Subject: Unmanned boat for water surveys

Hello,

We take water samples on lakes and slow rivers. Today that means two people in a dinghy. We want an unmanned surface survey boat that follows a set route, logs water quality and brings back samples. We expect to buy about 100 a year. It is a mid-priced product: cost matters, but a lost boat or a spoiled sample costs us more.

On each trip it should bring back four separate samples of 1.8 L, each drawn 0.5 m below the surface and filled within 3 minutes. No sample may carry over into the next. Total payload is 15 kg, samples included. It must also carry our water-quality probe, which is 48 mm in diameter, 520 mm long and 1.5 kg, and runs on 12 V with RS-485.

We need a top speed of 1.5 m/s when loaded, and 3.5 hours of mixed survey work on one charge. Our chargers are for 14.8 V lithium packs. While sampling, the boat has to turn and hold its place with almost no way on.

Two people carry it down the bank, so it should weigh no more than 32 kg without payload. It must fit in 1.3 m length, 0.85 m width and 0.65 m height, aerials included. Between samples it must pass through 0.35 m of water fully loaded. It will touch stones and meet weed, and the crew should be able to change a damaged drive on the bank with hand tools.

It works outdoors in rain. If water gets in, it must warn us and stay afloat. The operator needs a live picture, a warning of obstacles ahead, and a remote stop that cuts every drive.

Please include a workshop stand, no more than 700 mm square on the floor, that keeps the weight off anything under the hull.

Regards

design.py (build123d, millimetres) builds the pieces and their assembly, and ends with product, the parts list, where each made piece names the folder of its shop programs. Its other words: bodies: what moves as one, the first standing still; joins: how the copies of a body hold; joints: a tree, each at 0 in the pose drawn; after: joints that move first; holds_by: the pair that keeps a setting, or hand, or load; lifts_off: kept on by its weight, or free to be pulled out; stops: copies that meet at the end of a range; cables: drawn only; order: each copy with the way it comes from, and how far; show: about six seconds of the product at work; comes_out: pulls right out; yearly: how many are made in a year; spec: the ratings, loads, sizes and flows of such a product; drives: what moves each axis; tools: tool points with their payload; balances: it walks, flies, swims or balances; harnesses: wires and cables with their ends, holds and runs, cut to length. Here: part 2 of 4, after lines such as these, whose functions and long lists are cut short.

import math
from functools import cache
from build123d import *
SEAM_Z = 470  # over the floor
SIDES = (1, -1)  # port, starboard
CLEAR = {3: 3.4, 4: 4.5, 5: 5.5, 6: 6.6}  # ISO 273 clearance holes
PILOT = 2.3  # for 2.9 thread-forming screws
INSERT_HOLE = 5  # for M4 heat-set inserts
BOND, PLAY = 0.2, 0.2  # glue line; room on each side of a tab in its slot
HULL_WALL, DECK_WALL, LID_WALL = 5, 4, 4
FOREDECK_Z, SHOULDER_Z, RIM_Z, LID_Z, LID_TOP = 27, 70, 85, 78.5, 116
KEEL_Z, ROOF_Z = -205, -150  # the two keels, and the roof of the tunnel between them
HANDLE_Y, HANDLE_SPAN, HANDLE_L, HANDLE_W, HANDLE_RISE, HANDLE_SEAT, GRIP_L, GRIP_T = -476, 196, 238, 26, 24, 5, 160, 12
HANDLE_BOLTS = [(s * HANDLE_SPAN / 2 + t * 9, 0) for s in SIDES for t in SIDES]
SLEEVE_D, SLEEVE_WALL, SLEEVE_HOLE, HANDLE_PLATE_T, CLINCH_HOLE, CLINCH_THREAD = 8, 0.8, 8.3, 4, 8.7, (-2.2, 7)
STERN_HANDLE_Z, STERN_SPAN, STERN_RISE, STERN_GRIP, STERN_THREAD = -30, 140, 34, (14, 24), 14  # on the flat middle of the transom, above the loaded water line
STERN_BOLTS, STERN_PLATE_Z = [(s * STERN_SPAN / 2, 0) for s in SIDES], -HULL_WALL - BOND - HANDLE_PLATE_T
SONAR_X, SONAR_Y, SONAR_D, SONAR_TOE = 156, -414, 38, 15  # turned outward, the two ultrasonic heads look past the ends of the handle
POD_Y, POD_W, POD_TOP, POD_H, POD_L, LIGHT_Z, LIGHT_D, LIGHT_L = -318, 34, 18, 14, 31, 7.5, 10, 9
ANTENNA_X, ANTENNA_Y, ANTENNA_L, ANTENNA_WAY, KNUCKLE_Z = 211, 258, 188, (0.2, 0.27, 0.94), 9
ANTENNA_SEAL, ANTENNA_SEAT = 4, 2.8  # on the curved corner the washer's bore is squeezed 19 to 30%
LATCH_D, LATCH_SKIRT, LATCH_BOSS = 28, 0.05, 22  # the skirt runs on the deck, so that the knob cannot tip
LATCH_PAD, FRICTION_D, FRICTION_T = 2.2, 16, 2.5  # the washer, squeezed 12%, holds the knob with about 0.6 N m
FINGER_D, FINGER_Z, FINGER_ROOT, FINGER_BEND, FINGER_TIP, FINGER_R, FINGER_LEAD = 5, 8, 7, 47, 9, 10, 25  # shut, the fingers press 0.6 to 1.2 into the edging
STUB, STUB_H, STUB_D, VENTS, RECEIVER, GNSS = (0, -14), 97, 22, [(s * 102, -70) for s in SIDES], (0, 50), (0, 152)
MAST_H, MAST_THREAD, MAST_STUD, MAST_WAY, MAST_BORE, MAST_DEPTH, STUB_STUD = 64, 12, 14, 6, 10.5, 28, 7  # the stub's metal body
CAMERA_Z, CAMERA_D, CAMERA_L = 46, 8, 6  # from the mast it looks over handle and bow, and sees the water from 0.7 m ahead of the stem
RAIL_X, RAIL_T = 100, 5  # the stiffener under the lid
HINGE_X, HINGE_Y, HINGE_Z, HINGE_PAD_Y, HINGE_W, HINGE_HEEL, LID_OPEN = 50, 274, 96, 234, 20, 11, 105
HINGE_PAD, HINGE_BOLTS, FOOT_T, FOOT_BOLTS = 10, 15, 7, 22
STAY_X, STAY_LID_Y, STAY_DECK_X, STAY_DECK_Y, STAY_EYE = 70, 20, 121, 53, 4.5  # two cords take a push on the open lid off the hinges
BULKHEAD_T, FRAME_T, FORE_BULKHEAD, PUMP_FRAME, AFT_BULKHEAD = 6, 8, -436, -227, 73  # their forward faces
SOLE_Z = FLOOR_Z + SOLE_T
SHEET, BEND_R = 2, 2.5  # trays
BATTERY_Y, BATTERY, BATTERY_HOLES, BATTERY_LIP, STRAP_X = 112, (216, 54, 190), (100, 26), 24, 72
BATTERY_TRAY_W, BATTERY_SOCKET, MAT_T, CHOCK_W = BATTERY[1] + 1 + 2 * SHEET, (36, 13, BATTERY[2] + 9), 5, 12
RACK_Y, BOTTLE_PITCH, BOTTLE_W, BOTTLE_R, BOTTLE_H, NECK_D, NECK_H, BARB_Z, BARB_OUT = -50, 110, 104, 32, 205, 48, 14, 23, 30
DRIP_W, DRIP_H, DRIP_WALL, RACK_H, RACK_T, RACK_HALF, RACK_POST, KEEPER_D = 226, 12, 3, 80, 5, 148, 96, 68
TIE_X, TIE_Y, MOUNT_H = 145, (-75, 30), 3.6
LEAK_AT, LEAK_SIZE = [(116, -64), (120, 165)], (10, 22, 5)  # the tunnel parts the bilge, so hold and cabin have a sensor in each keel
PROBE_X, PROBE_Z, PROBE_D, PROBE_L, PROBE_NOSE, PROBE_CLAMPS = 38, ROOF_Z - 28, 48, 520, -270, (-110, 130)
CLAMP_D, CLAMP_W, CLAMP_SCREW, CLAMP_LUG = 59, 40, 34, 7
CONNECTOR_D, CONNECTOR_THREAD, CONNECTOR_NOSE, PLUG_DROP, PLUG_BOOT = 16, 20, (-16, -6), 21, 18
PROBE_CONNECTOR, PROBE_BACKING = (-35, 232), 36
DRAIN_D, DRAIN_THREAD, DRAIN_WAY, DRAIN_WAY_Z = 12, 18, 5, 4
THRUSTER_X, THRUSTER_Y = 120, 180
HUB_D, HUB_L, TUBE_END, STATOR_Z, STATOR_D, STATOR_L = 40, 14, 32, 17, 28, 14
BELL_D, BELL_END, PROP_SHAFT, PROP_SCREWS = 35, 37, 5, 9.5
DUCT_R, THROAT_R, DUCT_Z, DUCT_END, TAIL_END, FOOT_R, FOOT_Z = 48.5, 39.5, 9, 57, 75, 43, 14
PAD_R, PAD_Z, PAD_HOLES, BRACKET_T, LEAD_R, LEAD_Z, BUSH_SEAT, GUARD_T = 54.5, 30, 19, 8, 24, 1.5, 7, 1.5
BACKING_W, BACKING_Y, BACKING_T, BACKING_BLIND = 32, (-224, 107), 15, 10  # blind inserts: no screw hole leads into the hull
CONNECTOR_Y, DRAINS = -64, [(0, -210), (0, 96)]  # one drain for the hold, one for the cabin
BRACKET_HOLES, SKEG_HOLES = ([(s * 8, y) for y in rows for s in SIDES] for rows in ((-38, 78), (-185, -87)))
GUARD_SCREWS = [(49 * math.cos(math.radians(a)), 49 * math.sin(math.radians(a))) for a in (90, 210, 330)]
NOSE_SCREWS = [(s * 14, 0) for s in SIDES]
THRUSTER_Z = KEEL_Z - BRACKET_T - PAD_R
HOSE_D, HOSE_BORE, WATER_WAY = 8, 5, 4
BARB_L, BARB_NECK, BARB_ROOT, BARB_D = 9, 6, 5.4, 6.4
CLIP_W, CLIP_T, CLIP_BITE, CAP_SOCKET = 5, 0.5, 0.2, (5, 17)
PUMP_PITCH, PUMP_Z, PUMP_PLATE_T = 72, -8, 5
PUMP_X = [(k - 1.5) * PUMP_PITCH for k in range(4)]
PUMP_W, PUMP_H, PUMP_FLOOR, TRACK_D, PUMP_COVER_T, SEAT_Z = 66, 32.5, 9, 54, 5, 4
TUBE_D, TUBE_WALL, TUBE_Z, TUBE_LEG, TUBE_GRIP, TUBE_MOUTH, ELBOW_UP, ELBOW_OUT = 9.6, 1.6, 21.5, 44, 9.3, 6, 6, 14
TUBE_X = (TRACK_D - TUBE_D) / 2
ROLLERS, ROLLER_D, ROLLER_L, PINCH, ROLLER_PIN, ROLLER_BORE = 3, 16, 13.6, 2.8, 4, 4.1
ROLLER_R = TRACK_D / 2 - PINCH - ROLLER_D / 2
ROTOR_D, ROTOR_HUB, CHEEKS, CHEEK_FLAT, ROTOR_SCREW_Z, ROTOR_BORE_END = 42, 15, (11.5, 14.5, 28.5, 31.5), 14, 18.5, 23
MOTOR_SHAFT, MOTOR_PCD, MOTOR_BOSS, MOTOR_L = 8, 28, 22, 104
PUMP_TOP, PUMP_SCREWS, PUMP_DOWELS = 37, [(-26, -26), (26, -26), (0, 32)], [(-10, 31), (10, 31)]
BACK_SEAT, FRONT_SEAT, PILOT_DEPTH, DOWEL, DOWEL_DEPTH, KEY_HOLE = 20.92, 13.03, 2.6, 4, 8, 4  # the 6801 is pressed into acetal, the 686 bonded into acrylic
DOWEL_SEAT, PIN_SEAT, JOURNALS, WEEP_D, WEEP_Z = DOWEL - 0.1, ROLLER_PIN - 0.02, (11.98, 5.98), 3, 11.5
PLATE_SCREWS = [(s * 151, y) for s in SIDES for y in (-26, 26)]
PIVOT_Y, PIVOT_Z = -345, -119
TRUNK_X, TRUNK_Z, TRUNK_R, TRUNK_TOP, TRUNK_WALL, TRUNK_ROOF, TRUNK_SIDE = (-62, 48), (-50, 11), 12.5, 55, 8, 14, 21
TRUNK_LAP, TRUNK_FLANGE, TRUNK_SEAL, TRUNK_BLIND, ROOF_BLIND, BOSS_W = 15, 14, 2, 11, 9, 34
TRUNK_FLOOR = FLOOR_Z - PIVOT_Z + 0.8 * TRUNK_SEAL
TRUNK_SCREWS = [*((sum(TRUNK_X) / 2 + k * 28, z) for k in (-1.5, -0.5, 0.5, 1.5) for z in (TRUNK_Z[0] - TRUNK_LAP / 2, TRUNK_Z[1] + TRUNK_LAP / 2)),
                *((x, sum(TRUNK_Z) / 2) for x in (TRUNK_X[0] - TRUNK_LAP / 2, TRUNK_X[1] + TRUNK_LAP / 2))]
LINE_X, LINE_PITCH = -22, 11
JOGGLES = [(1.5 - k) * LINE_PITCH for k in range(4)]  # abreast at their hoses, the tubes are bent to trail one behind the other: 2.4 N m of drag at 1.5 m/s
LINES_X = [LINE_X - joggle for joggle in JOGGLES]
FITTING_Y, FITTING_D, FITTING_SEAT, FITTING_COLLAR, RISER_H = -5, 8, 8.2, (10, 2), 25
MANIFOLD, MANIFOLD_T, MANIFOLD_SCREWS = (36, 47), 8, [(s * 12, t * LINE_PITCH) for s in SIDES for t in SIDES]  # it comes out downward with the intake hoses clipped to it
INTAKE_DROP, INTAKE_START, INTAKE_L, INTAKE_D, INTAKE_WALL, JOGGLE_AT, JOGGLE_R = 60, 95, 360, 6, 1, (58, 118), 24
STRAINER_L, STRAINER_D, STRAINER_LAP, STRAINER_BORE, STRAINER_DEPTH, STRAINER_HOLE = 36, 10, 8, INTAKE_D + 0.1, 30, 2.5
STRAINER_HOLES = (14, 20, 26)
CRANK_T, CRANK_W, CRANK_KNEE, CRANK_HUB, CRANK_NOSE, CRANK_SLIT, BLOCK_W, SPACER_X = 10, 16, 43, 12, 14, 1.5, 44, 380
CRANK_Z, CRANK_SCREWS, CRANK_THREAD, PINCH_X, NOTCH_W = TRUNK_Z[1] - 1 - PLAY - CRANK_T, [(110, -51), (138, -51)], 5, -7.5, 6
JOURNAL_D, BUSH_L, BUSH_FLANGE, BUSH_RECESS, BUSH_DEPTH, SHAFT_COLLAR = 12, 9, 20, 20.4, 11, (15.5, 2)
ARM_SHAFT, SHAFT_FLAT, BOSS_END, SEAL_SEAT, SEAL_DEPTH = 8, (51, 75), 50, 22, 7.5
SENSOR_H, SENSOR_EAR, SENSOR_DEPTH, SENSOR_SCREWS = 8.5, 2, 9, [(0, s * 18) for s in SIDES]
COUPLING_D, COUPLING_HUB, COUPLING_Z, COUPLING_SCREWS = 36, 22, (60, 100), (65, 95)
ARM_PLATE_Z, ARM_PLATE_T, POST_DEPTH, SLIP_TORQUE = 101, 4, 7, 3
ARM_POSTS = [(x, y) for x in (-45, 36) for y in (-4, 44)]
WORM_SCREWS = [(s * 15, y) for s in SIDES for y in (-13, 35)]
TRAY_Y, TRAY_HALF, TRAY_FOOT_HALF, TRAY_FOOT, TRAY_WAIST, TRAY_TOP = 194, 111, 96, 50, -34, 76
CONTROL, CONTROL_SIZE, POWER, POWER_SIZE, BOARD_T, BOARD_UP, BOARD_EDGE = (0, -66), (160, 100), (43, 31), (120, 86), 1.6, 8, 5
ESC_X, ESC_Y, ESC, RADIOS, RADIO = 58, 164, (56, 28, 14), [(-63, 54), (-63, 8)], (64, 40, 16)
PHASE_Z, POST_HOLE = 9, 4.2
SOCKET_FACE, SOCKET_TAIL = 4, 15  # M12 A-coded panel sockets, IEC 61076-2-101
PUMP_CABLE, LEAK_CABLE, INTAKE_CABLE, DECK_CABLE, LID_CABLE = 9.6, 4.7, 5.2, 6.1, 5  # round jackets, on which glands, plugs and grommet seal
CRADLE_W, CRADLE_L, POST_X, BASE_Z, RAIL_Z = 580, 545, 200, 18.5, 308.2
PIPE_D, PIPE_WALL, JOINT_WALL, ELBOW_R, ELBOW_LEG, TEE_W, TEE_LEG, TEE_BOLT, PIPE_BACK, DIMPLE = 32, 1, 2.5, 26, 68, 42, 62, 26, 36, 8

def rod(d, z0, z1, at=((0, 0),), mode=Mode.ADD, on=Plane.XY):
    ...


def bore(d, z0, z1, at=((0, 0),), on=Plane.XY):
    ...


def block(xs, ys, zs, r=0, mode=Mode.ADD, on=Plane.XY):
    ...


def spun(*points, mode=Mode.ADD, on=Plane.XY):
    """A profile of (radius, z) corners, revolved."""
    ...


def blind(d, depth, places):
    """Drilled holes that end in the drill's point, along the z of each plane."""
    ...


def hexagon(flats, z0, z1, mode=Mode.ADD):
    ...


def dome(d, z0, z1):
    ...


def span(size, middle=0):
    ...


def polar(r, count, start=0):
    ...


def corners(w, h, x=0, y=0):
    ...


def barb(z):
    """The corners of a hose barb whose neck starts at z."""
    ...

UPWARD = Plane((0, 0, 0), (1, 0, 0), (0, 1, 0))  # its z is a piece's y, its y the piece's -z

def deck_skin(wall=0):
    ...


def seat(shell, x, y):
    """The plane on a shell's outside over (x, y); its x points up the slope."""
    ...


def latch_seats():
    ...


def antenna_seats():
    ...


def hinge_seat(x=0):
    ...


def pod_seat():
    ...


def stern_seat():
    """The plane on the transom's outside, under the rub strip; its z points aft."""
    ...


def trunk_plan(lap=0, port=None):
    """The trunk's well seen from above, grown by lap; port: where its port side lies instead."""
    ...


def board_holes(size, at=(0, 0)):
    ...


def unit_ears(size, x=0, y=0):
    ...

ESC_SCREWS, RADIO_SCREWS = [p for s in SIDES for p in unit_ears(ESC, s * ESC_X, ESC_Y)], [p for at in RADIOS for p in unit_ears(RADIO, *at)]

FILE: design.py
def make_duct():
    cone = BELL_END + 6
    with BuildPart() as duct:
        with BuildSketch(Plane.XZ):
            with BuildLine():
                Spline((THROAT_R, 21), (40.5, 13), (43, DUCT_Z), tangents=((0, -1), (1, -0.8)))
                Line((43, DUCT_Z), (47, DUCT_Z))
                Spline((47, DUCT_Z), (DUCT_R, 16), tangents=((0.5, 1), (0, 1)))
                Spline((DUCT_R, 16), (42, DUCT_END), tangents=((0, 1), (-0.27, 1)))
                Polyline((42, DUCT_END), (THROAT_R, DUCT_END), (THROAT_R, 21))
            make_face()
            with BuildLine():
                Polyline((0, TAIL_END), (0, cone), (HUB_D / 2, cone))
                Spline((HUB_D / 2, cone), (0, TAIL_END), tangents=((0, 1), (-1, 0.6)))
            make_face()
        revolve(axis=Axis.Z)
        for angle in range(45, 360, 90):
            radial = Plane.XY.rotated((0, 0, angle))
            side = Plane(radial.location * Plane.YZ.location)
            block((15, THROAT_R + 1), span(2.5), (cone, DUCT_END), on=radial)  # vane of the tail cone
            block((35, FOOT_R), span(8.4), (DUCT_Z, FOOT_Z + 5), mode=Mode.SUBTRACT, on=radial)  # seat of a stator arm
            bore(3.2, FOOT_R, 50, [(0, FOOT_Z)], side)
            bore(6.5, FOOT_R + 3, 50, [(0, FOOT_Z)], side)
        block(span(30), (-46, -DUCT_Z), (42.5, PAD_R), 4, on=UPWARD)
        rod(8, DUCT_Z, DUCT_Z + 12, GUARD_SCREWS[1:])
        bore(PILOT, DUCT_Z, DUCT_Z + 10, GUARD_SCREWS)
        bore(INSERT_HOLE, PAD_R - 9.5, PAD_R, corners(PAD_HOLES, PAD_HOLES, 0, -PAD_Z), UPWARD)
    return duct.part


def make_nose_cone():
    with BuildPart() as nose:
        dome(HUB_D, 0, -30)
        spun((0, 0), (8, 0), (8, -9), (0, -17), mode=Mode.SUBTRACT)
        block(span(8.4), (5, HUB_D), (-3, 0), mode=Mode.SUBTRACT)
        bore(3.2, -5, 0, NOSE_SCREWS)
        for x, _ in NOSE_SCREWS:
            block(span(16.5, x + math.copysign(5, x)), span(6.5), (-30, -5), 3.2, Mode.SUBTRACT)
    return nose.part


def make_weed_guard():
    with BuildPart() as guard:
        with BuildSketch():
            for outer, inner in ((47, 42), (36.5, 35), (30, 28.5), (23.5, 22)):
                Circle(outer)
                Circle(inner, mode=Mode.SUBTRACT)
            with PolarLocations(33.5, 8, 22.5):
                Rectangle(21, 3)
            with PolarLocations(29, 4, 45):
                Rectangle(18, 9, mode=Mode.SUBTRACT)  # the stator arms pass here
            with PolarLocations(29, 1, 90):
                Rectangle(18, 9, mode=Mode.SUBTRACT)  # and the motor's lead here
            with Locations(*GUARD_SCREWS):
                Circle(4.5)
                Circle(1.6, mode=Mode.SUBTRACT)
        extrude(amount=GUARD_T)
    return guard.part


def make_thruster_bracket():
    with BuildPart() as bracket:
        block(span(34), (-49, 86), (0, BRACKET_T), 10)
        chamfer(bracket.edges().group_by(Axis.Z)[0], 2)
        bore(CLEAR[4], 0, BRACKET_T, BRACKET_HOLES)
        with Locations(*[(x, y, BRACKET_T) for x, y in corners(PAD_HOLES, PAD_HOLES, 0, PAD_Z)]):
            CounterSinkHole(CLEAR[4] / 2, 4.78, counter_sink_angle=90)  # ISO 10642, 0.3 below the face
    return bracket.part


# ---- Pumps ----

def make_pump_motor():
    with BuildPart() as motor:
        spun((0, 2.5), (MOTOR_BOSS / 2, 2.5), (MOTOR_BOSS / 2, 0), (18, 0), (18, -33), (17.4, -33.5), (17.9, -34), (17.9, -89), (16, -90), (16, -MOTOR_L), (0, -MOTOR_L))
        bore(3, -7, 0, polar(MOTOR_PCD / 2, 4, 45))
        bore(MOTOR_SHAFT + 0.1, -7.2, 2.5)
        block(span(20), span(8, 4), (-MOTOR_L - 5, -MOTOR_L))
        block(span(17.6), span(6, 4), (-MOTOR_L - 5, -MOTOR_L), mode=Mode.SUBTRACT)  # JST XH 6 socket
    return motor.part


def make_motor_shaft(back, out, flat):
    with BuildPart() as shaft:
        rod(MOTOR_SHAFT, -back, out)
        chamfer(shaft.edges().group_by(Axis.Z)[-1], 0.4)
        block((MOTOR_SHAFT / 2 - 1, MOTOR_SHAFT), span(MOTOR_SHAFT), (out - flat, out), mode=Mode.SUBTRACT)
    return shaft.part


def make_pump_housing():
    r = BACK_SEAT / 2
    with BuildPart() as housing:
        block(span(PUMP_W), (-PUMP_W / 2, PUMP_TOP), (0, PUMP_H), 4)
        bore(TRACK_D, PUMP_FLOOR, PUMP_H)
        bore(MOTOR_BOSS + 0.1, 0, PILOT_DEPTH)
        spun((0, 0), (r - 1, 0), (r - 1, SEAT_Z), (r, SEAT_Z), (r, PUMP_FLOOR - 0.3), (r + 0.3, PUMP_FLOOR), (0, PUMP_FLOOR), mode=Mode.SUBTRACT)  # seat of the 6801
        bore(TUBE_GRIP, 0, PUMP_TOP, [(s * TUBE_X, -TUBE_Z) for s in SIDES], UPWARD)
        for s in SIDES:
            block(span(TUBE_MOUTH, s * TUBE_X), (0, PUMP_TOP), (TUBE_Z + TUBE_MOUTH / 2, PUMP_H), mode=Mode.SUBTRACT)  # the tube is pressed in from the front
        bore(CLEAR[3], 0, PUMP_FLOOR, polar(MOTOR_PCD / 2, 4, 45))
        bore(CLEAR[4], 0, PUMP_H, PUMP_SCREWS)
        bore(DOWEL_SEAT, PUMP_H - DOWEL_DEPTH, PUMP_H, PUMP_DOWELS)
        bore(WEEP_D, -PUMP_W / 2, 0, [(0, -WEEP_Z)], UPWARD)  # drains a burst tube
        bore(KEY_HOLE, 0, PUMP_TOP, [(0, -ROTOR_SCREW_Z)], UPWARD)  # a key reaches the rotor's set screw
    return housing.part


ROTOR_PROFILE = [(5.7, SEAT_Z), (JOURNALS[0] / 2, SEAT_Z + 0.3), (JOURNALS[0] / 2, PUMP_FLOOR), (7.2, PUMP_FLOOR), (7.2, CHEEKS[0]), (ROTOR_D / 2, CHEEKS[0]), (ROTOR_D / 2, CHEEKS[1]),
                 (ROTOR_HUB / 2, CHEEKS[1]), (ROTOR_HUB / 2, CHEEKS[2]), (ROTOR_D / 2, CHEEKS[2]), (ROTOR_D / 2, CHEEKS[3]), (4, CHEEKS[3]), (4, PUMP_H),
                 (JOURNALS[1] / 2, PUMP_H), (JOURNALS[1] / 2, PUMP_H + PUMP_COVER_T - 0.3), (2.7, PUMP_H + PUMP_COVER_T)]
ROLLER_AT = polar(ROLLER_R, ROLLERS, 60)


def make_pump_rotor():
    with BuildPart() as rotor:
        spun((0, SEAT_Z), *ROTOR_PROFILE, (0, PUMP_H + PUMP_COVER_T))
        bore(MOTOR_SHAFT, SEAT_Z, ROTOR_BORE_END)
        for k in range(ROLLERS):
            block((CHEEK_FLAT, ROTOR_D), span(ROTOR_D), CHEEKS[2:], mode=Mode.SUBTRACT, on=Plane.XY.rotated((0, 0, k * 360 / ROLLERS)))  # the tube passes the front cheek here
        bore(PIN_SEAT, CHEEKS[0], CHEEKS[3], ROLLER_AT)
        bore(3, 0, ROTOR_HUB / 2, [(0, ROTOR_SCREW_Z)], Plane.YZ)
    return rotor.part


def make_pump_roller():
    with BuildPart() as roller:
        rod(ROLLER_D, 0, ROLLER_L)
        chamfer(roller.edges().filter_by(GeomType.CIRCLE), 0.5)
        bore(ROLLER_BORE, 0, ROLLER_L)
    return roller.part


def make_pump_tube():
    with BuildPart() as tube:
        with BuildLine() as path:
            Line((TUBE_X, TUBE_LEG), (TUBE_X, 0))
            ThreePointArc((TUBE_X, 0), (0, -TUBE_X), (-TUBE_X, 0))
            Line((-TUBE_X, 0), (-TUBE_X, TUBE_LEG))
        with BuildSketch(Plane((TUBE_X, TUBE_LEG, 0), z_dir=(0, -1, 0))):
            Circle(TUBE_D / 2)
            Circle(TUBE_D / 2 - TUBE_WALL, mode=Mode.SUBTRACT)
        sweep(path=path.wire())
    return tube.part


TUBE_BARB = [(3, -11), (3.6, -7), (3.3, -7), (3.3, 0), (5, 0), (5, 1.5)]


def make_hose_connector():
    with BuildPart() as connector:
        spun((WATER_WAY / 2, -11), *TUBE_BARB, *barb(TUBE_BARB[-1][1]), (WATER_WAY / 2, TUBE_BARB[-1][1] + BARB_L))
    return connector.part


def make_hose_elbow():
    outlet, root = Plane((0, 0, ELBOW_UP), (1, 0, 0), (0, 1, 0)), ELBOW_OUT - BARB_L
    with BuildPart() as elbow:
        spun((0, -11), *TUBE_BARB, (3.6, TUBE_BARB[-1][1]), (3.6, ELBOW_UP + 3.6), (0, ELBOW_UP + 3.6))
        spun((0, 0), (3.3, 0), (3.3, root), *barb(root), (0, ELBOW_OUT), on=outlet)
        bore(WATER_WAY + 0.4, -11, ELBOW_UP + 2.3)
        bore(WATER_WAY, 0, ELBOW_OUT, on=outlet)
    return elbow.part


def make_ear_clip(hose):
    """A stepless ear clip as crimped; the ear points along x."""
    r = hose / 2 - CLIP_BITE
    with BuildPart() as clip:
        rod(2 * (r + CLIP_T), 0, CLIP_W)
        block((0, r + 1.5), span(3 * CLIP_T), (0, CLIP_W))
        block((r + 1, r + 3), span(5), (0, CLIP_W), 0.9)
        block((r + 1 + CLIP_T, r + 3 - CLIP_T), span(5 - 2 * CLIP_T), (0, CLIP_W), 0.4, Mode.SUBTRACT)
        bore(2 * r, 0, CLIP_W)
    return clip.part


def make_pump_cover():
    with BuildPart() as cover:
        block(span(PUMP_W), (-PUMP_W / 2, PUMP_TOP), (0, PUMP_COVER_T), 4)
        bore(FRONT_SEAT, 0, PUMP_COVER_T)  # seat of the 686
        bore(CLEAR[4], 0, PUMP_COVER_T, PUMP_SCREWS)
        bore(DOWEL + 0.1, 0, PUMP_COVER_T, PUMP_DOWELS)
    return cover.part


PUMP_STUDS = [(u - x, v) for x in PUMP_X for u, v in PUMP_SCREWS]


def make_pump_plate():
    """Its screws stand as studs: with three thumb nuts off, one pump slides aft with its motor and lifts out of the hatch."""
    with BuildPart() as plate:
        block(span(318), (-35, 40), (0, PUMP_PLATE_T), 5)
        bore(37, 0, PUMP_PLATE_T, [(x, 0) for x in PUMP_X])
        bore(4, 0, PUMP_PLATE_T, PUMP_STUDS)
        bore(CLEAR[4], 0, PUMP_PLATE_T, PLATE_SCREWS)
    return plate.part


# ---- Intake arm and probe ----

def trunk_walls():
    """The trunk above its flange: the port wall is thicker, for the motor's posts, and has a rib for the shaft."""
    with BuildSketch() as plan:
        add(trunk_plan(TRUNK_WALL))
        with Locations((sum(TRUNK_X) / 2, 0)):
            RectangleRounded(TRUNK_X[1] - TRUNK_X[0] + 2 * TRUNK_WALL, 2 * TRUNK_SIDE, TRUNK_R)
        Rectangle(BOSS_W, 2 * BOSS_END)
        fillet([v for v in plan.vertices() if abs(v.Y + TRUNK_SIDE) < 0.01 and abs(v.X) < BOSS_W], TRUNK_R)
    return plan.sketch


def make_trunk():
    top, r, floor = TRUNK_TOP + TRUNK_ROOF, SEAL_SEAT / 2, UPWARD.offset(TRUNK_FLOOR)
    with BuildPart() as trunk:
        extrude(floor * trunk_plan(TRUNK_LAP, BOSS_END), TRUNK_FLANGE)
        extrude(floor * trunk_walls(), top - TRUNK_FLOOR)
        extrude(floor * trunk_plan(), TRUNK_TOP - TRUNK_FLOOR, mode=Mode.SUBTRACT)
        bore(JOURNAL_D + 2, 0, BOSS_END)  # H7 for the two bushes
        bore(BUSH_RECESS, BOSS_END - BUSH_DEPTH, BOSS_END)
        spun((0, BOSS_END - SEAL_DEPTH), (r, BOSS_END - SEAL_DEPTH), (r, BOSS_END - 0.5), (r + 0.5, BOSS_END), (0, BOSS_END), mode=Mode.SUBTRACT)  # H8 for the lip seal 8 x 22 x 7
        bore(FITTING_SEAT, TRUNK_TOP, top, [(FITTING_Y, -x) for x in LINES_X], UPWARD)
        bore(INSERT_HOLE, 0, TRUNK_BLIND, [(x, -z) for x, z in TRUNK_SCREWS], floor)
        bore(INSERT_HOLE, TRUNK_TOP, TRUNK_TOP + ROOF_BLIND, [(FITTING_Y + x, z - LINE_X) for x, z in MANIFOLD_SCREWS], UPWARD)
        bore(INSERT_HOLE, TRUNK_SIDE - POST_DEPTH, TRUNK_SIDE, ARM_POSTS)
        bore(PILOT, BOSS_END - SENSOR_DEPTH, BOSS_END, SENSOR_SCREWS)
    return trunk.part


def make_trunk_gasket():
    with BuildPart() as gasket:
        extrude(trunk_plan(TRUNK_LAP), TRUNK_SEAL)
        extrude(trunk_plan(), TRUNK_SEAL, mode=Mode.SUBTRACT)
        bore(CLEAR[4], 0, TRUNK_SEAL, [(x, -z) for x, z in TRUNK_SCREWS])
    return gasket.part


def make_manifold(thickness, way):
    """The plate, and its gasket."""
    with BuildPart() as plate:
        block(span(MANIFOLD[0]), span(MANIFOLD[1]), (0, thickness), 6)
        bore(way, 0, thickness, [(0, joggle) for joggle in JOGGLES])
        bore(CLEAR[4], 0, thickness, MANIFOLD_SCREWS)
    return plate.part


def spigot(length):
    """The corners of a fitting's bonded spigot and its collar."""
    d, height = FITTING_COLLAR
    return [(FITTING_D / 2 - 0.3, -length), (FITTING_D / 2, 0.3 - length), (FITTING_D / 2, 0), (d / 2, 0), (d / 2, height)]


FITTING_PROFILE = [*spigot(TRUNK_ROOF), (FITTING_D / 2, FITTING_COLLAR[1]), (FITTING_D / 2, RISER_H), *barb(RISER_H)]
TAIL_PROFILE = [*spigot(MANIFOLD_T), *barb(FITTING_COLLAR[1])]


def make_hull_fitting():
    with BuildPart() as fitting:
        spun((WATER_WAY / 2, -TRUNK_ROOF), *FITTING_PROFILE, (WATER_WAY / 2, FITTING_PROFILE[-1][1]))
    return fitting.part


def make_hose_tail():
    """It is bonded into the manifold, or over the end of an intake tube."""
    with BuildPart() as tail:
        spun((STRAINER_BORE / 2, -MANIFOLD_T), *TAIL_PROFILE, (WATER_WAY / 2, TAIL_PROFILE[-1][1]), (WATER_WAY / 2, 0.4), (STRAINER_BORE / 2, 0))
    return tail.part


NOTCH_FLOOR = -PINCH_X - CRANK_THREAD / 2 - 0.1
COLLAR_Z = BOSS_END - BUSH_DEPTH + 1 + PLAY  # collar and crank run against the flanges of the bushes
SHAFT_PROFILE = [(JOURNAL_D / 2 - 0.52, CRANK_Z), (JOURNAL_D / 2 - 0.02, CRANK_Z + 0.5), (JOURNAL_D / 2 - 0.02, COLLAR_Z), (SHAFT_COLLAR[0] / 2, COLLAR_Z),
                 (SHAFT_COLLAR[0] / 2, COLLAR_Z + SHAFT_COLLAR[1]), (ARM_SHAFT / 2 - 0.02, COLLAR_Z + SHAFT_COLLAR[1]),
                 (ARM_SHAFT / 2 - 0.02, SHAFT_FLAT[1] - 1.5), (ARM_SHAFT / 2 - 0.72, SHAFT_FLAT[1])]


def make_arm_shaft():
    with BuildPart() as shaft:
        spun((0, CRANK_Z), *SHAFT_PROFILE, (0, SHAFT_FLAT[1]))
        block(span(JOURNAL_D), (-JOURNAL_D, -NOTCH_FLOOR), span(NOTCH_W, CRANK_Z + CRANK_T / 2), mode=Mode.SUBTRACT)  # the pinch screw keys the crank here
        block((ARM_SHAFT / 2 - 1, ARM_SHAFT), span(ARM_SHAFT), SHAFT_FLAT, mode=Mode.SUBTRACT)  # drives the angle sensor, and takes the set screw
    return shaft.part


def crank_blank():
    knee = (CRANK_KNEE, CRANK_SCREWS[0][1])
    with BuildSketch() as blank:
        with Locations(((CRANK_HUB - CRANK_NOSE) / 2, 0)):
            RectangleRounded(CRANK_HUB + CRANK_NOSE, 2 * CRANK_HUB, 2)
        for a, b in (((0, 0), knee), (knee, CRANK_SCREWS[1])):
            with Locations(((a[0] + b[0]) / 2, (a[1] + b[1]) / 2)):
                SlotCenterToCenter(math.dist(a, b), CRANK_W, rotation=math.degrees(math.atan2(b[1] - a[1], b[0] - a[0])))
    return blank.sketch


def make_crank():
    pinch = [(PINCH_X, -CRANK_T / 2)]
    with BuildPart() as crank:
        extrude(crank_blank(), CRANK_T)
        bore(JOURNAL_D, 0, CRANK_T)  # H7
        bore(CRANK_THREAD, 0, CRANK_T, CRANK_SCREWS)
        bore(CRANK_THREAD, 0, CRANK_HUB, pinch, UPWARD)
        bore(CLEAR[CRANK_THREAD], -CRANK_HUB, 0, pinch, UPWARD)
        block((-CRANK_NOSE, 0), span(CRANK_SLIT), (0, CRANK_T), mode=Mode.SUBTRACT)
    return crank.part


def make_tube_block():
    (fore, row), (aft, _) = CRANK_SCREWS
    with BuildPart() as holder:
        block((fore - 7, aft + 7), (-INTAKE_DROP - 7, row + 7), (CRANK_Z - BLOCK_W, CRANK_Z), 2)
        bore(INTAKE_D + 0.2, 0, 200, [(-INTAKE_DROP, x) for x in LINES_X], Plane.YZ)
        bore(CLEAR[CRANK_THREAD], CRANK_Z - BLOCK_W, CRANK_Z, CRANK_SCREWS)
    return holder.part


def make_tube_spacer():
    """Stowed, its upper end stops on the hull."""
    with BuildPart() as spacer:
        block(span(LINE_PITCH), (PIVOT_Z - INTAKE_DROP - ROOF_Z, 2 * LINE_PITCH), (0, 14), 2)
        bore(INTAKE_D + 0.2, 0, 14, [(0, joggle) for joggle in JOGGLES])
    return spacer.part


def make_intake_tube(joggle):
    """Turned half a right angle, its two bends carry it by joggle both sideways and up."""
    step = math.hypot(joggle, joggle)
    with BuildPart() as tube:
        with BuildLine(Plane.XZ) as path:
            FilletPolyline((0, 0), (0, JOGGLE_AT[0]), (step, JOGGLE_AT[1]), (step, INTAKE_L), radius=JOGGLE_R)
        with BuildSketch():
            Circle(INTAKE_D / 2)
            Circle(INTAKE_D / 2 - INTAKE_WALL, mode=Mode.SUBTRACT)
        sweep(path=path.wire())
    return tube.part


def make_tube(d, wall, length):
    with BuildPart() as tube:
        rod(d, 0, length)
        bore(d - 2 * wall, 0, length)
    return tube.part


def make_strainer():
    with BuildPart() as strainer:
        rod(STRAINER_D, 0, STRAINER_L)
        chamfer(strainer.edges().filter_by(GeomType.CIRCLE), 1)
        bore(STRAINER_BORE, 0, STRAINER_DEPTH)
        for plane in (Plane.YZ, Plane.XZ):
            bore(STRAINER_HOLE, -STRAINER_D, STRAINER_D, [(0, z) for z in STRAINER_HOLES], plane)
    return strainer.part


def make_worm_motor():
    with BuildPart() as motor:
        block(span(40), (-18, 40), (0, 33), 3)
        rod(13, -1, 0)
        rod(31.5, 40, 92, [(0, -16.5)], on=UPWARD)
        rod(2.8, 92, 98, [(s * 10, -16.5) for s in SIDES], on=UPWARD)  # solder tags
        bore(MOTOR_SHAFT + 0.1, -1, 30.2)
        bore(4, 0, 6, WORM_SCREWS)
    return motor.part


def make_arm_motor_plate():
    with BuildPart() as plate:
        block((-52, 43), (-20, 51), (0, ARM_PLATE_T), 5)
        bore(13.2, 0, ARM_PLATE_T)
        bore(CLEAR[4], 0, ARM_PLATE_T, ARM_POSTS + WORM_SCREWS)
    return plate.part


def make_slip_coupling():
    """Two hubs with sprung friction discs between them; drawn as one."""
    z0, z1 = COUPLING_Z
    with BuildPart() as coupling:
        rod(COUPLING_HUB, z0, z1)
        rod(COUPLING_D, z0 + 10, z1 - 16)
        hexagon(COUPLING_D - 6, z1 - 15, z1 - 10)  # the nut that sets the torque
        bore(ARM_SHAFT, z0, z1)
        bore(4, 0, COUPLING_HUB / 2, [(0, z) for z in COUPLING_SCREWS], Plane.YZ)
    return coupling.part


def make_angle_sensor():
    """It also keeps the lip seal in its seat."""
    with BuildPart() as sensor:
        rod(28, 0, SENSOR_H)
        block(span(9), span(2 * SENSOR_SCREWS[0][1] + 9), (0, SENSOR_EAR), 4)
        bore(10, 0, SENSOR_H)
        bore(14.1, 1, SENSOR_H - 1)
        bore(CLEAR[3], 0, SENSOR_EAR, SENSOR_SCREWS)
    return sensor.part


def make_sensor_rotor():
    with BuildPart() as rotor:
        rod(14, 1.1, SENSOR_H - 1.1)
        bore(ARM_SHAFT, 0, SENSOR_H)
        block((ARM_SHAFT / 2 - 1, ARM_SHAFT / 2), span(6), (1.1, SENSOR_H - 1.1))
    return rotor.part


def make_probe():
    r = PROBE_D / 2
    with BuildPart() as probe:
        spun((0, 0), (r - 6, 0), (r, 8), (r, PROBE_L - 30), (8, PROBE_L - 18), (5, PROBE_L), (0, PROBE_L))
        bore(PROBE_D - 5, 10, 130)
        for plane in (Plane.YZ, Plane.XZ):
            block(span(12), (20, 115), span(60), 5, Mode.SUBTRACT, plane)  # windows of the guard
        rod(11, 50, 130, polar(12, 5))  # electrodes
    return probe.part


def make_probe_clamp():
    with BuildPart() as clamp:
        rod(CLAMP_D, *span(CLAMP_W))
        block(span(CLAMP_D), (0, CLAMP_D), span(CLAMP_W))
        split(bisect_by=UPWARD.offset(ROOF_Z - PROBE_Z), keep=Keep.BOTTOM)
        chamfer(clamp.edges().filter_by(Axis.Z).group_by(Axis.Y)[-1], 5)
        block(span(2 * CLAMP_LUG), (-CLAMP_SCREW - 6, 0), span(CLAMP_W), 2)
        bore(PROBE_D + 0.1, *span(CLAMP_W))
        block(span(2), (-CLAMP_SCREW - 6, 0), span(CLAMP_W), mode=Mode.SUBTRACT)
        bore(CLEAR[4], -CLAMP_LUG, CLAMP_LUG, [(-CLAMP_SCREW, 0)], Plane.YZ)
    return clamp.part


# ---- Fittings of deck and lid ----

def make_handle():
    with BuildPart() as handle:
        with BuildLine(Plane.XZ) as bow:
            ThreePointArc((-GRIP_L / 2, 13), (0, HANDLE_RISE - GRIP_T / 2), (GRIP_L / 2, 13))
        with BuildSketch(Plane(bow.line @ 0, (0, 1, 0), bow.line % 0)):
            RectangleRounded(HANDLE_W + 4, GRIP_T, 4)
        sweep(path=bow.wire())
        for s in SIDES:
            block(sorted((s * (GRIP_L / 2 - 14), s * HANDLE_L / 2)), span(HANDLE_W), (0, HANDLE_SEAT), 6)
            block(span(10, s * (GRIP_L / 2 - 7)), span(HANDLE_W - 4), (0, 13), 3)
        bore(SLEEVE_HOLE, 0, HANDLE_SEAT, HANDLE_BOLTS)
    return handle.part


def make_stern_handle():
    """A bridge handle; its bolts come from inside the hull."""
    x = STERN_SPAN / 2
    with BuildPart() as handle:
        with BuildLine(Plane.XZ) as path:
            FilletPolyline((-x, 0), (-x, STERN_RISE), (x, STERN_RISE), (x, 0), radius=12)
        with BuildSketch():
            with Locations((-x, 0)):
                RectangleRounded(*STERN_GRIP, 6)
        sweep(path=path.wire())
        bore(6, 0, STERN_THREAD, STERN_BOLTS)
    return handle.part


def make_sonar_base():
    with BuildPart() as base:
        spun((0, -12), (6, -12), (6, 0), (SONAR_D / 2, 0), (SONAR_D / 2, 2), (11, 6), (0, 6))
    return base.part


def make_sonar_head():
    with BuildPart() as head:
        rod(17, 6, 13)
        dome(17, 13, 21)
        rod(12, 0, 8.6, [(0, 13)], on=Plane.XZ)  # the transducer's face
    return head.part


def make_sensor_pod():
    slope = Plane((0, 0, 0), (1, 0, 0), pod_seat().z_dir)
    with BuildPart() as pod:
        with BuildSketch(Plane.XZ) as front:
            Polygon((-POD_W / 2, -1), (POD_W / 2, -1), (POD_TOP / 2, POD_H), (-POD_TOP / 2, POD_H), align=None)
            fillet(front.vertices().group_by(Axis.Y)[-1], 6)
        extrude(amount=-POD_L)
        block(span(LIGHT_D + 3), (2 - POD_H, 12), (4, 24), 4, Mode.SUBTRACT, UPWARD)
        split(bisect_by=slope, keep=Keep.TOP)
        bore(LIGHT_D + 0.1, 0, LIGHT_L + 1, [(0, -LIGHT_Z)], UPWARD)
    return pod.part


def make_eye(d, length):
    with BuildPart() as eye:
        spun((0, 0), (d / 2 - 1.5, 0), (d / 2 - 1, 1), (d / 2 + 0.6, 1), (d / 2 + 0.6, 0), (d / 2, 0), (d / 2, -length), (0, -length))
    return eye.part


def make_light():
    """Bedded in silicone, it pulls out forward on a slack lead, and is unplugged outside the pod."""
    with BuildPart() as light:
        add(make_eye(LIGHT_D, LIGHT_L))
        block(span(6.2), span(4.8), (-LIGHT_L, 5 - LIGHT_L), mode=Mode.SUBTRACT)  # JST PH 2 socket
    return light.part


def make_antenna():
    """M16 bulkhead stud, knuckle and tapered whip, which leans toward its x."""
    lean = antenna_seats()[0].z_dir.get_angle(Vector(ANTENNA_WAY))
    with BuildPart() as antenna:
        spun((0, -16), (8, -16), (8, ANTENNA_SEAT), (11, ANTENNA_SEAT), (11, 5), (7, 6), (7, KNUCKLE_Z), (0, KNUCKLE_Z))
        with Locations((0, 0, KNUCKLE_Z + 1)):
            Sphere(8.5)
        spun((0, 0), (7.5, 0), (7.5, 45), (6.5, 90), (3.5, ANTENNA_L - 2), (2, ANTENNA_L), (0, ANTENNA_L), on=Plane(Pos(0, 0, KNUCKLE_Z + 1) * Rot(0, lean, 0)))
    return antenna.part


MAST_PROFILE = [(MAST_THREAD / 2 - 1, -MAST_STUD), (MAST_THREAD / 2, 1 - MAST_STUD), (MAST_THREAD / 2, 0), (STUB_D / 2 + 1, 0),
                (STUB_D / 2 + 1, 6), (STUB_D / 2, 7), (STUB_D / 2, MAST_H - 0.5), (STUB_D / 2 - 0.5, MAST_H)]


def make_mast():
    with BuildPart() as mast:
        spun((MAST_WAY / 2, -MAST_STUD), *MAST_PROFILE, (MAST_WAY / 2, MAST_H))
        blind(MAST_BORE, MAST_DEPTH, [Plane((0, 0, MAST_H), z_dir=(0, 0, -1))])
        bore(MAST_THREAD, MAST_H - STUB_STUD - 3, MAST_H)
        bore(CAMERA_D + 0.1, 0, STUB_D, [(0, CAMERA_Z)], Plane.XZ)
    return mast.part


def make_stub_antenna():
    r, top = STUB_D / 2, STUB_H - MAST_H
    with BuildPart() as stub:
        spun((0, -STUB_STUD), (MAST_THREAD / 2, -STUB_STUD), (MAST_THREAD / 2, 0), (r - 0.5, 0), (r - 3, 8), (r - 4, top - 4), (r - 7, top), (0, top))
    return stub.part


def make_positioning_antenna():
    with BuildPart() as antenna:
        block(span(64), (-10, 42), (0, 7), 18)
        fillet(antenna.edges().group_by(Axis.Z)[-1], 4)
        rod(12, -19, 0)
    return antenna.part


def make_panel_fitting(d, height, thread, length):
    """A round-headed fitting with a threaded body: breather, switch, socket or capped bolt."""
    with BuildPart() as fitting:
        rod(d, 0, height)
        fillet(fitting.edges().group_by(Axis.Z)[-1], height / 2)
        rod(thread, -length, 0)
    return fitting.part


def make_receiver():
    with BuildPart() as receiver:
        block(span(30), span(44), (-12, 0), 3)
        bore(5, -8, 0)
    return receiver.part


def make_potted_unit(size):
    with BuildPart() as unit:
        block(span(size[0]), span(size[1]), (0, size[2]), 2)
    return unit.part


def make_lid_rail():
    with BuildPart() as rail:
        block(span(2 * RAIL_X + 18), span(24), (0, RAIL_T), 8)
        bore(12.2, 0, RAIL_T)
        bore(CLEAR[5], 0, RAIL_T, [(s * RAIL_X, 0) for s in SIDES])
    return rail.part


def make_friction_washer():
    with BuildPart() as washer:
        rod(FRICTION_D, 0, FRICTION_T)
        bore(CLEAR[5], 0, FRICTION_T)
    return washer.part

def make_latch_knob():
    with BuildPart() as knob:
        rod(LATCH_D, LATCH_SKIRT, 7)
        block((0, LATCH_BOSS), span(12), (1, FINGER_Z + 5.5), 2)
        bore(FRICTION_D + 2, 0, LATCH_PAD)
        with BuildSketch(Plane.XZ):
            Polygon((-13, 6), (13, 6), (15, 20), (10, 20), (0, 15), (-10, 20), (-15, 20), align=None)
        extrude(amount=4.5, both=True)
        bore(CLEAR[5] - 0.2, LATCH_PAD, 7)
        block(span(10), span(12), (7, 20), mode=Mode.SUBTRACT)
        bore(FINGER_D + 0.1, FINGER_ROOT, LATCH_BOSS, [(0, FINGER_Z)], Plane.YZ)
    return knob.part


def make_latch_finger():
    """It lies across the nose of the lid's edging; the raised tip is its lead-in."""
    run, rise = polar(FINGER_TIP, 1, FINGER_LEAD)[0]
    with BuildPart() as finger:
        with BuildLine(Plane.XZ) as path:
            FilletPolyline((FINGER_ROOT, FINGER_Z), (FINGER_BEND, FINGER_Z), (FINGER_BEND + run, FINGER_Z + rise), radius=FINGER_R)
        with BuildSketch(Plane((FINGER_ROOT, 0, FINGER_Z), z_dir=(1, 0, 0))):
            Circle(FINGER_D / 2)
        sweep(path=path.wire())
    return finger.part


def make_hinge_foot():
    floor = SHOULDER_Z - HINGE_Z
    with BuildPart() as foot:
        block(span(2 * FOOT_BOLTS + 12), (-12, 17), (floor, floor + FOOT_T), 4)
        block(span(HINGE_W + 12), (-8, 17), (floor, -HINGE_HEEL))
        block(span(HINGE_W + 12), span(16), (floor, 0))
        rod(16, *span(HINGE_W + 12), on=Plane.YZ)
        block(span(HINGE_W + 0.5), span(20), (-HINGE_HEEL, 10), mode=Mode.SUBTRACT)  # its floor stops the open lid
        bore(5.2, -20, 20, on=Plane.YZ)
        bore(CLEAR[4], floor, floor + FOOT_T, [(s * FOOT_BOLTS, 0) for s in SIDES])
    return foot.part


def make_hinge_arm():
    pad = Plane(Pos(0, -HINGE_Y, -HINGE_Z) * hinge_seat().location)
    high, low = sorted(((p.Y, p.Z) for p in (pad.from_local_coords((0, s * 6, 1)) for s in SIDES)), key=lambda p: -p[1])
    heel = [tuple(Vector(along, -HINGE_HEEL).rotate(Axis.Z, LID_OPEN))[:2] for along in (6, 16)]
    with BuildPart() as arm:
        with BuildSketch(Plane.YZ):
            Polygon((0, -6), (7, 0), *heel, (0, 16), (-10, 8), high, low, align=None)
            Circle(8)
        extrude(amount=HINGE_W / 2, both=True)
        block(span(2 * HINGE_BOLTS + 12), span(16), (BOND / 4, HINGE_PAD), 3, on=pad)  # bedded in sealant
        bore(CLEAR[4], 0, HINGE_PAD, [(s * HINGE_BOLTS, 0) for s in SIDES], pad)
        bore(5.3, -20, 20, on=Plane.YZ)
    return arm.part


# ---- Electronics ----

def make_board(size):
    with BuildPart() as board:
        block(span(size[0]), span(size[1]), (0, BOARD_T))
        bore(3.2, 0, BOARD_T, board_holes(size))
    return board.part


def cased(size):
    block(span(size[0]), span(size[1]), (0, size[2]), 2)
    for x, y in unit_ears(size):
        block(span(12, x - math.copysign(2, x)), span(7, y), (0, 3), 1)
    bore(CLEAR[3], 0, 3, unit_ears(size))


def make_speed_controller():
    with BuildPart() as controller:
        cased(ESC)
        for y in range(-10, 11, 4):
            block(span(ESC[0] - 20), span(2, y), (ESC[2] - 3, ESC[2]), mode=Mode.SUBTRACT)
        block(span(16.4, ESC[0] / 2), span(19.4), span(8.4, PHASE_Z), mode=Mode.SUBTRACT)  # MR60 socket
    return controller.part


def make_radio():
    with BuildPart() as radio:
        cased(RADIO)
        rod(6.35, -RADIO[0] / 2 - 8, 0, [(0, RADIO[2] / 2)], on=Plane.YZ)  # SMA socket
        block(span(4.8, 22), span(10.2), (RADIO[2] - 5, RADIO[2]), mode=Mode.SUBTRACT)  # JST PH 4 socket
    return radio.part


# ---- Cradle ----
# The clamp shells are steel pressings; their dished middles are drawn solid

def dimple(at):
    bore(17, DIMPLE, PIPE_D, [at])
    bore(CLEAR[6], 0, DIMPLE, [at])


ELBOW_BOLT = ELBOW_R * (1 - math.sqrt(0.5))


def make_elbow_half():
    with BuildPart() as half:
        with BuildLine() as path:
            FilletPolyline((ELBOW_LEG, 0), (0, 0), (0, ELBOW_LEG), radius=ELBOW_R)
        with BuildSketch(Plane.YZ.offset(ELBOW_LEG)):
            Circle(PIPE_D / 2 + JOINT_WALL)
        sweep(path=path.wire())
        bore(PIPE_D, PIPE_BACK, ELBOW_LEG, on=Plane.YZ)
        bore(PIPE_D, PIPE_BACK, ELBOW_LEG, on=UPWARD)
        split(bisect_by=Plane.XY.offset(0.5), keep=Keep.TOP)
        dimple((ELBOW_BOLT, ELBOW_BOLT))
    return half.part


def make_tee_half():
    with BuildPart() as half:
        rod(PIPE_D + 2 * JOINT_WALL, *span(TEE_W), on=Plane.YZ)
        rod(PIPE_D + 2 * JOINT_WALL - 0.4, 0, TEE_LEG, on=UPWARD)
        bore(PIPE_D, *span(TEE_W), on=Plane.YZ)
        bore(PIPE_D, PIPE_BACK, TEE_LEG, on=UPWARD)
        split(bisect_by=Plane.XY.offset(0.5), keep=Keep.TOP)
        dimple((0, TEE_BOLT))
    return half.part


# ---- Standard parts ----
# Glands and panel fittings come with a ring under their shoulder, and bolts through deck, lid and transom are bedded in sealant; neither is drawn

FLATS = {3: 5.5, 4: 7, 5: 8, 6: 10}


def shank(d, length):
    return [(0, -length), (0.38 * d, -length), (d / 2, 0.12 * d - length)]


@cache
def make_button_screw(d, length):
    head, key = {3: (5.7, 2), 4: (7.6, 2.5), 5: (9.5, 3), 6: (10.5, 4)}[d]
    with BuildPart() as screw:
        spun(*shank(d, length), (d / 2, 0), (0, 0))
        dome(head, 0, 0.58 * d)
        hexagon(key, 0.2 * d, d, Mode.SUBTRACT)
    return screw.part


@cache
def make_cap_screw(d, length):
    head = 1.5 * d + 1
    with BuildPart() as screw:
        spun(*shank(d, length), (d / 2, 0), (head / 2, 0), (head / 2, 0.9 * d), (0.45 * head, d), (0, d))
        hexagon(d - 1, 0.45 * d, d, Mode.SUBTRACT)
    return screw.part


def make_hexagon_screw(d, length):
    with BuildPart() as screw:
        spun(*shank(d, length), (d / 2, 0), (0, 0))
        hexagon(FLATS[d], 0, 0.7 * d)
    return screw.part


def make_countersunk_screw(d, length):
    with BuildPart() as screw:
        spun(*shank(d, length), (d / 2, -0.62 * d), (1.12 * d, 0), (0, 0))
        hexagon(2.5, -1.8, 0, Mode.SUBTRACT)
    return screw.part


@cache
def make_tapping_screw(length):
    with BuildPart() as screw:
        spun((0, -length), (0.3, -length), (1.45, 2.3 - length), (1.45, 0), (2.75, 0), (2.75, 1.4), (1.8, 2.4), (0, 2.4))
        block(span(3), span(0.7), (1.1, 2.4), mode=Mode.SUBTRACT)
        block(span(0.7), span(3), (1.1, 2.4), mode=Mode.SUBTRACT)
    return screw.part


@cache
def make_set_screw(d, length):
    with BuildPart() as screw:
        spun(*shank(d, length), (d / 2, 0), (0, 0))
        hexagon(d / 2, -0.4 * length, 0, Mode.SUBTRACT)
    return screw.part


@cache
def make_lock_nut(d):
    metal, height = {4: (3.2, 5), 5: (4.7, 6.2), 6: (5.2, 7)}[d]
    with BuildPart() as nut:
        hexagon(FLATS[d], 0, metal)
        spun((0, metal), (0.47 * FLATS[d], metal), (0.4 * FLATS[d], height), (0, height))
        bore(d, 0, height)
    return nut.part


def make_bonding_nut(d):
    with BuildPart() as nut:
        rod(3 * d, 0, 1)
        add(Pos(0, 0, 1) * make_lock_nut(d))
        bore(d, 0, 1)
    return nut.part


@cache
def make_panel_nut(d):
    with BuildPart() as nut:
        hexagon(d + 3, 0, 4)
        bore(d, 0, 4)
    return nut.part


@cache
def make_ring(inside, outside, height):
    """Washers, bearing rings and clinch standoffs."""
    with BuildPart() as ring:
        rod(outside, 0, height)
        bore(inside, 0, height)
    return ring.part


def make_insert(d, length):
    with BuildPart() as insert:
        rod(d + 1, -length, 0)
        bore(d, -length, 0)
    return insert.part


@cache
def make_pin(d, length):
    with BuildPart() as pin:
        rod(d, 0, length)
        chamfer(pin.edges().filter_by(GeomType.CIRCLE), 0.3)
    return pin.part


def make_clinch_nut():
    with BuildPart() as nut:
        rod(POST_HOLE, -0.9, 0)
        rod(6.3, 0, 1.5)
        bore(3, -0.9, 1.5)
    return nut.part


def make_closed_clinch_nut():
    """Its knurled shank cuts into the plate's hole, and is drawn smooth over the knurl's crests"""
    (low, high), knurl = CLINCH_THREAD, CLINCH_HOLE / 2 + 0.1
    with BuildPart() as nut:
        spun((3, low), (knurl, low), (knurl, 0), (5.5, 0), (5.5, 3), (3.9, 3), (3.9, high + 3), (0, high + 3), (0, high), (3, high))
    return nut.part


def make_standoff(length, stud):
    with BuildPart() as standoff:
        hexagon(7, 0, length)
        rod(4, -stud, 0)
        bore(4, length - 10, length)
    return standoff.part


def make_bush(d, flange, length):
    with BuildPart() as bush:
        spun((d / 2, 1), (flange / 2, 1), (flange / 2, 0), (d / 2 + 1, 0), (d / 2 + 1, 1.5 - length), (d / 2 + 0.7, 1 - length), (d / 2, 1 - length))
    return bush.part


def make_lip_seal():
    with BuildPart() as seal:
        spun((10.5, 0), (11, 0.7), (11, 6.3), (10.5, 7), (9, 7), (9, 2), (6.1, 2), (6.1, 6.6), (5.6, 6.6), (3.8, 5), (5.4, 2), (5.5, 0))
    return seal.part


@cache
def make_gland(d, cable, thread):
    with BuildPart() as gland:
        spun((0, -thread), (d / 2, -thread), (d / 2, 14), (d / 2 + 1, 14), (d / 2 - 1, 20), (0, 20))
        hexagon(d + 3, 0, 4)
        hexagon(d + 3, 6, 14)
        bore(cable, -thread, 20)
    return gland.part


def make_panel_socket():
    with BuildPart() as socket:
        spun((0, -SOCKET_TAIL), (8, -SOCKET_TAIL), (8, 0), (10, 0), (10, SOCKET_FACE), (6, SOCKET_FACE), (6, SOCKET_FACE - 9), (0, SOCKET_FACE - 9))
        rod(8.2, SOCKET_FACE - 9, SOCKET_FACE)  # contact carrier
    return socket.part


def make_grommet():
    r = LID_CABLE / 2
    with BuildPart() as grommet:
        spun((r, 1.5), (7, 1.5), (7, 0), (5, 0), (5, -DECK_WALL), (6.5, -DECK_WALL), (5, -DECK_WALL - 2), (r, -DECK_WALL - 2))
    return grommet.part


def make_tie_mount():
    with BuildPart() as mount:
        block(span(13), span(13), (0, 1.2), 1.5)
        block(span(7), span(6), (0, MOUNT_H))
        block(span(3.4), span(8), (1.2, MOUNT_H - 1), mode=Mode.SUBTRACT)
    return mount.part


def make_stay_eye():
    with BuildPart() as eye:
        rod(38, 0, 1.5)
        block(span(13), (0, 2 * STAY_EYE + 1), span(3), 3, on=Plane.YZ)
        bore(5, -2, 2, [(0, STAY_EYE)], Plane.YZ)
    return eye.part


def make_hull_connector():
    with BuildPart() as connector:
        spun((0, CONNECTOR_THREAD), (7, CONNECTOR_THREAD), (CONNECTOR_D / 2, CONNECTOR_THREAD - 1), (CONNECTOR_D / 2, 0), (12, 0), (12, -2), (0, -2))  # an O-ring lies in the flange
        hexagon(19, CONNECTOR_NOSE[1], -2)
        rod(12, *CONNECTOR_NOSE)
    return connector.part


def make_wet_plug():
    """An angled plug that swivels on its locking sleeve; drawn as one."""
    with BuildPart() as plug:
        rod(18, -PLUG_DROP - 7, CONNECTOR_NOSE[1] - 1)
        fillet(plug.edges().group_by(Axis.Z)[0], 1.5)
        rod(10, 0, PLUG_BOOT, [(0, PLUG_DROP)], on=UPWARD)
        bore(12, *CONNECTOR_NOSE)
    return plug.part


def make_drain_plug():
    with BuildPart() as plug:
        spun(*shank(DRAIN_D, DRAIN_THREAD), (DRAIN_D / 2, 0), (8.5, 0), (8.5, 3), (0, 3))
        hexagon(6, -3, 3, Mode.SUBTRACT)
    return plug.part


# ---- Places ----

BOAT, OVER = Pos(0, 0, SEAM_Z), Rot(180, 0, 0)
ALONG_X, ALONG_Y, FORWARD = Plane.YZ.location, UPWARD.location, Plane.XZ.location
THRUSTERS = [BOAT * Plane((s * THRUSTER_X, THRUSTER_Y, THRUSTER_Z), (-1, 0, 0), (0, 1, 0)).location for s in SIDES]
KEELS = [BOAT * Pos(s * THRUSTER_X, THRUSTER_Y, KEEL_Z) for s in SIDES]
PUMP_FACE = PUMP_FRAME + FRAME_T + PUMP_PLATE_T
PUMP_BANK = BOAT * Plane((0, PUMP_FACE, PUMP_Z), (-1, 0, 0), (0, 1, 0)).location
PUMPS = [PUMP_BANK * Pos(-x, 0) for x in PUMP_X]
INLETS, OUTLETS = ([BOAT * Pos(x + leg * math.copysign(TUBE_X, x), PUMP_FACE + TUBE_Z, PUMP_Z + TUBE_LEG) * Rot(0, 0, 180 - x / 4) for x in PUMP_X] for leg in SIDES)
ROTORS = [at * Rot(0, 0, 90) for at in PUMPS]
ARM = BOAT * Pos(0, PIVOT_Y, PIVOT_Z) * ALONG_X
RACK = BOAT * Pos(0, RACK_Y, SOLE_Z)
BOTTLE_TOP = SOLE_Z + DRIP_WALL + BOTTLE_H
BOTTLES = [(s * BOTTLE_PITCH / 2, RACK_Y + t * BOTTLE_PITCH / 2, -90 - s * t * 20) for s, t in ((-1, -1), (-1, 1), (1, 1), (1, -1))]  # x, y, heading of the cap's barb
CAPS = [BOAT * Pos(x, y, BOTTLE_TOP) * Rot(0, 0, turn) for x, y, turn in BOTTLES]
SOLE, TRAY = BOAT * Pos(0, 0, SOLE_Z), BOAT * Pos(0, TRAY_Y) * FORWARD
PACK = SOLE * Pos(0, BATTERY_Y, SHEET + MAT_T)
CONNECTORS = [*(at * Pos(0, CONNECTOR_Y) for at in KEELS), BOAT * Pos(*PROBE_CONNECTOR, ROOF_Z)]
LEAK_SENSORS = [BOAT * Pos(s * x, y, KEEL_Z + HULL_WALL + z) for (x, y), z in zip(LEAK_AT, (0, BACKING_T)) for s in SIDES]
BULKHEAD = BOAT * Pos(0, AFT_BULKHEAD) * FORWARD
FOREDECK, AFTERDECK, RIM, LID = (BOAT * Pos(0, 0, z) for z in (FOREDECK_Z, SHOULDER_Z, RIM_Z, LID_TOP))
HINGES = [BOAT * Pos(s * HINGE_X, HINGE_Y, HINGE_Z) for s in SIDES]
SONARS = [FOREDECK * Pos(s * SONAR_X, SONAR_Y) * Rot(0, 0, s * SONAR_TOE) for s in SIDES]
LATCH_PLACES = [BOAT * plane.location for plane in latch_seats()]
ANTENNAS = [BOAT * Plane(p.origin, p.z_dir.cross(Vector(s * ANTENNA_WAY[0], *ANTENNA_WAY[1:])).cross(p.z_dir), p.z_dir).location for s, p in zip(SIDES, antenna_seats())]
HINGE_PADS = [BOAT * hinge_seat(s * HINGE_X + t * HINGE_BOLTS).location for s in SIDES for t in SIDES]
HINGE_PINS = [at * Rot(0, s * 90, 0) for s, at in zip(SIDES, HINGES)]
POD = BOAT * Pos(pod_seat().origin)
STERN = BOAT * stern_seat().location
MAST = LID * Pos(*STUB)
LIGHT, CAMERA = POD * Pos(0, 0, LIGHT_Z) * FORWARD, MAST * Pos(0, -STUB_D / 2, CAMERA_Z) * FORWARD
INTAKES = [ARM * Pos(INTAKE_START, -INTAKE_DROP, x) * ALONG_X * Rot(0, 0, 45 if x < LINE_X else 225) for x in LINES_X]
STRAINERS = [at * Pos(math.hypot(joggle, joggle), 0, INTAKE_L - STRAINER_LAP) for at, joggle in zip(INTAKES, JOGGLES)]
FITTINGS = [BOAT * Pos(x, PIVOT_Y + FITTING_Y, PIVOT_Z + TRUNK_TOP + TRUNK_ROOF) for x in LINES_X]
WELL_ROOF = ARM * Pos(FITTING_Y, TRUNK_TOP, LINE_X) * FORWARD
UNDER_MANIFOLD = WELL_ROOF * Pos(0, 0, 0.8 * TRUNK_SEAL + MANIFOLD_T)
TAILS = [*(UNDER_MANIFOLD * Pos(0, -joggle) for joggle in JOGGLES), *(ARM * Pos(INTAKE_START, -INTAKE_DROP, x) * ALONG_X * OVER for x in LINES_X)]
TAIL_BARBS = [at * Pos(0, 0, FITTING_COLLAR[1]) * Rot(0, 0, 180 * k) for k, at in enumerate(TAILS)]
BARBS = {"manifold": TAIL_BARBS[:4], "wand": TAIL_BARBS[4:],  # x is the way of the clip's ear: in a row they point to and fro, to leave room for the pincers
         "riser": [at * Pos(0, 0, RISER_H) * Rot(0, 0, 90 + 180 * k) for k, at in enumerate(FITTINGS)],
         "inlet": [at * Pos(0, ELBOW_OUT - BARB_L, ELBOW_UP) * ALONG_Y * Rot(0, 0, -90) for at in INLETS],
         "outlet": [at * Pos(0, 0, TUBE_BARB[-1][1]) * Rot(0, 0, -90) for at in OUTLETS],
         "cap": [at * Pos(BARB_OUT - BARB_L, 0, BARB_Z) * ALONG_X * Rot(0, 0, 90) for at in CAPS]}
TIE_MOUNTS = [*(("Deck", FOREDECK * Pos(x, -390, -DECK_WALL) * OVER) for x in (-70, 70)),  # the wires run along a mount's x
              *(("Deck", AFTERDECK * Pos(x, y, -DECK_WALL) * OVER) for x, y in ((-110, 247), (0, 247), (110, 247), (-90, 262), (110, 262))),
              ("Intake trunk", BOAT * Pos(-30, PIVOT_Y + 40, PIVOT_Z + TRUNK_TOP + TRUNK_ROOF)),
              *(("Lid", LID * Pos(x, y, -LID_WALL) * Rot(0, 0, turn) * OVER) for x, y, turn in ((-50, 202, 0), (-60, 120, 90), (-34, 0, 90))),
              ("Deck", AFTERDECK * Pos(10, 262, -DECK_WALL) * OVER),
              *(("Aft bulkhead", BULKHEAD * Pos(x, -112)) for x in (-75, 75)),
              *(("Pump plate", at * Pos(0, -27, -PUMP_PLATE_T) * OVER) for at in PUMPS[1:3]),
              ("Deck", AFTERDECK * Pos(-154, -40, -DECK_WALL) * Rot(0, 0, 90) * OVER),
              *(("Deck", BOAT * seat(deck_skin, x, y).location * Pos(0, 0, -DECK_WALL - BOND / 4) * Rot(0, 0, 90) * OVER) for x, y in ((-175, -160), (-152, -290)))]
FOOT_AT = [(s * HINGE_X + t * FOOT_BOLTS, HINGE_Y) for s in SIDES for t in SIDES]
QUARTERS = [(s, t) for s in SIDES for t in SIDES]
ELBOWS = [*(Plane((s * CRADLE_W / 2, t * CRADLE_L / 2, BASE_Z), (-s, 0, 0) if s == t else (0, -t, 0), (0, 0, 1)).location for s, t in QUARTERS),
          *(Plane((s * POST_X, t * CRADLE_L / 2, RAIL_Z), (0, -t, 0) if s == t else (0, 0, -1), (s, 0, 0)).location for s, t in QUARTERS)]
TEES = [Plane((s * POST_X, t * CRADLE_L / 2, BASE_Z), (-t, 0, 0), (0, t, 0)).location for s, t in QUARTERS]
CRADLE_BOLTS = [*(at * Pos(ELBOW_BOLT, ELBOW_BOLT) for at in ELBOWS), *(at * Pos(0, TEE_BOLT) for at in TEES)]

if __name__ == "__main__":
    def each(part, units, spots=((0, 0),), z=0, turn=Location()):
        return [unit * Pos(x, y, z) * turn * part for unit in units for x, y in spots]

    handle, pad_screws = FOREDECK * Pos(0, HANDLE_Y), corners(PAD_HOLES, PAD_HOLES, 0, PAD_Z)
    rail_bolts, barbs = [(s * RAIL_X, GNSS[1]) for s in SIDES], [at for row in BARBS.values() for at in row]
    trunk_screws = [(z, PIVOT_Y + x) for x, z in TRUNK_SCREWS]
    unit_screws = [*(SOLE * Pos(*at) for at in ESC_SCREWS), *(TRAY * Pos(*at) for at in RADIO_SCREWS)]
    battery_bed, flats = SOLE * Pos(0, BATTERY_Y), ARM * Rot(0, 0, -90)
    insert4, long_insert = make_insert(4, 6), make_insert(4, 8)
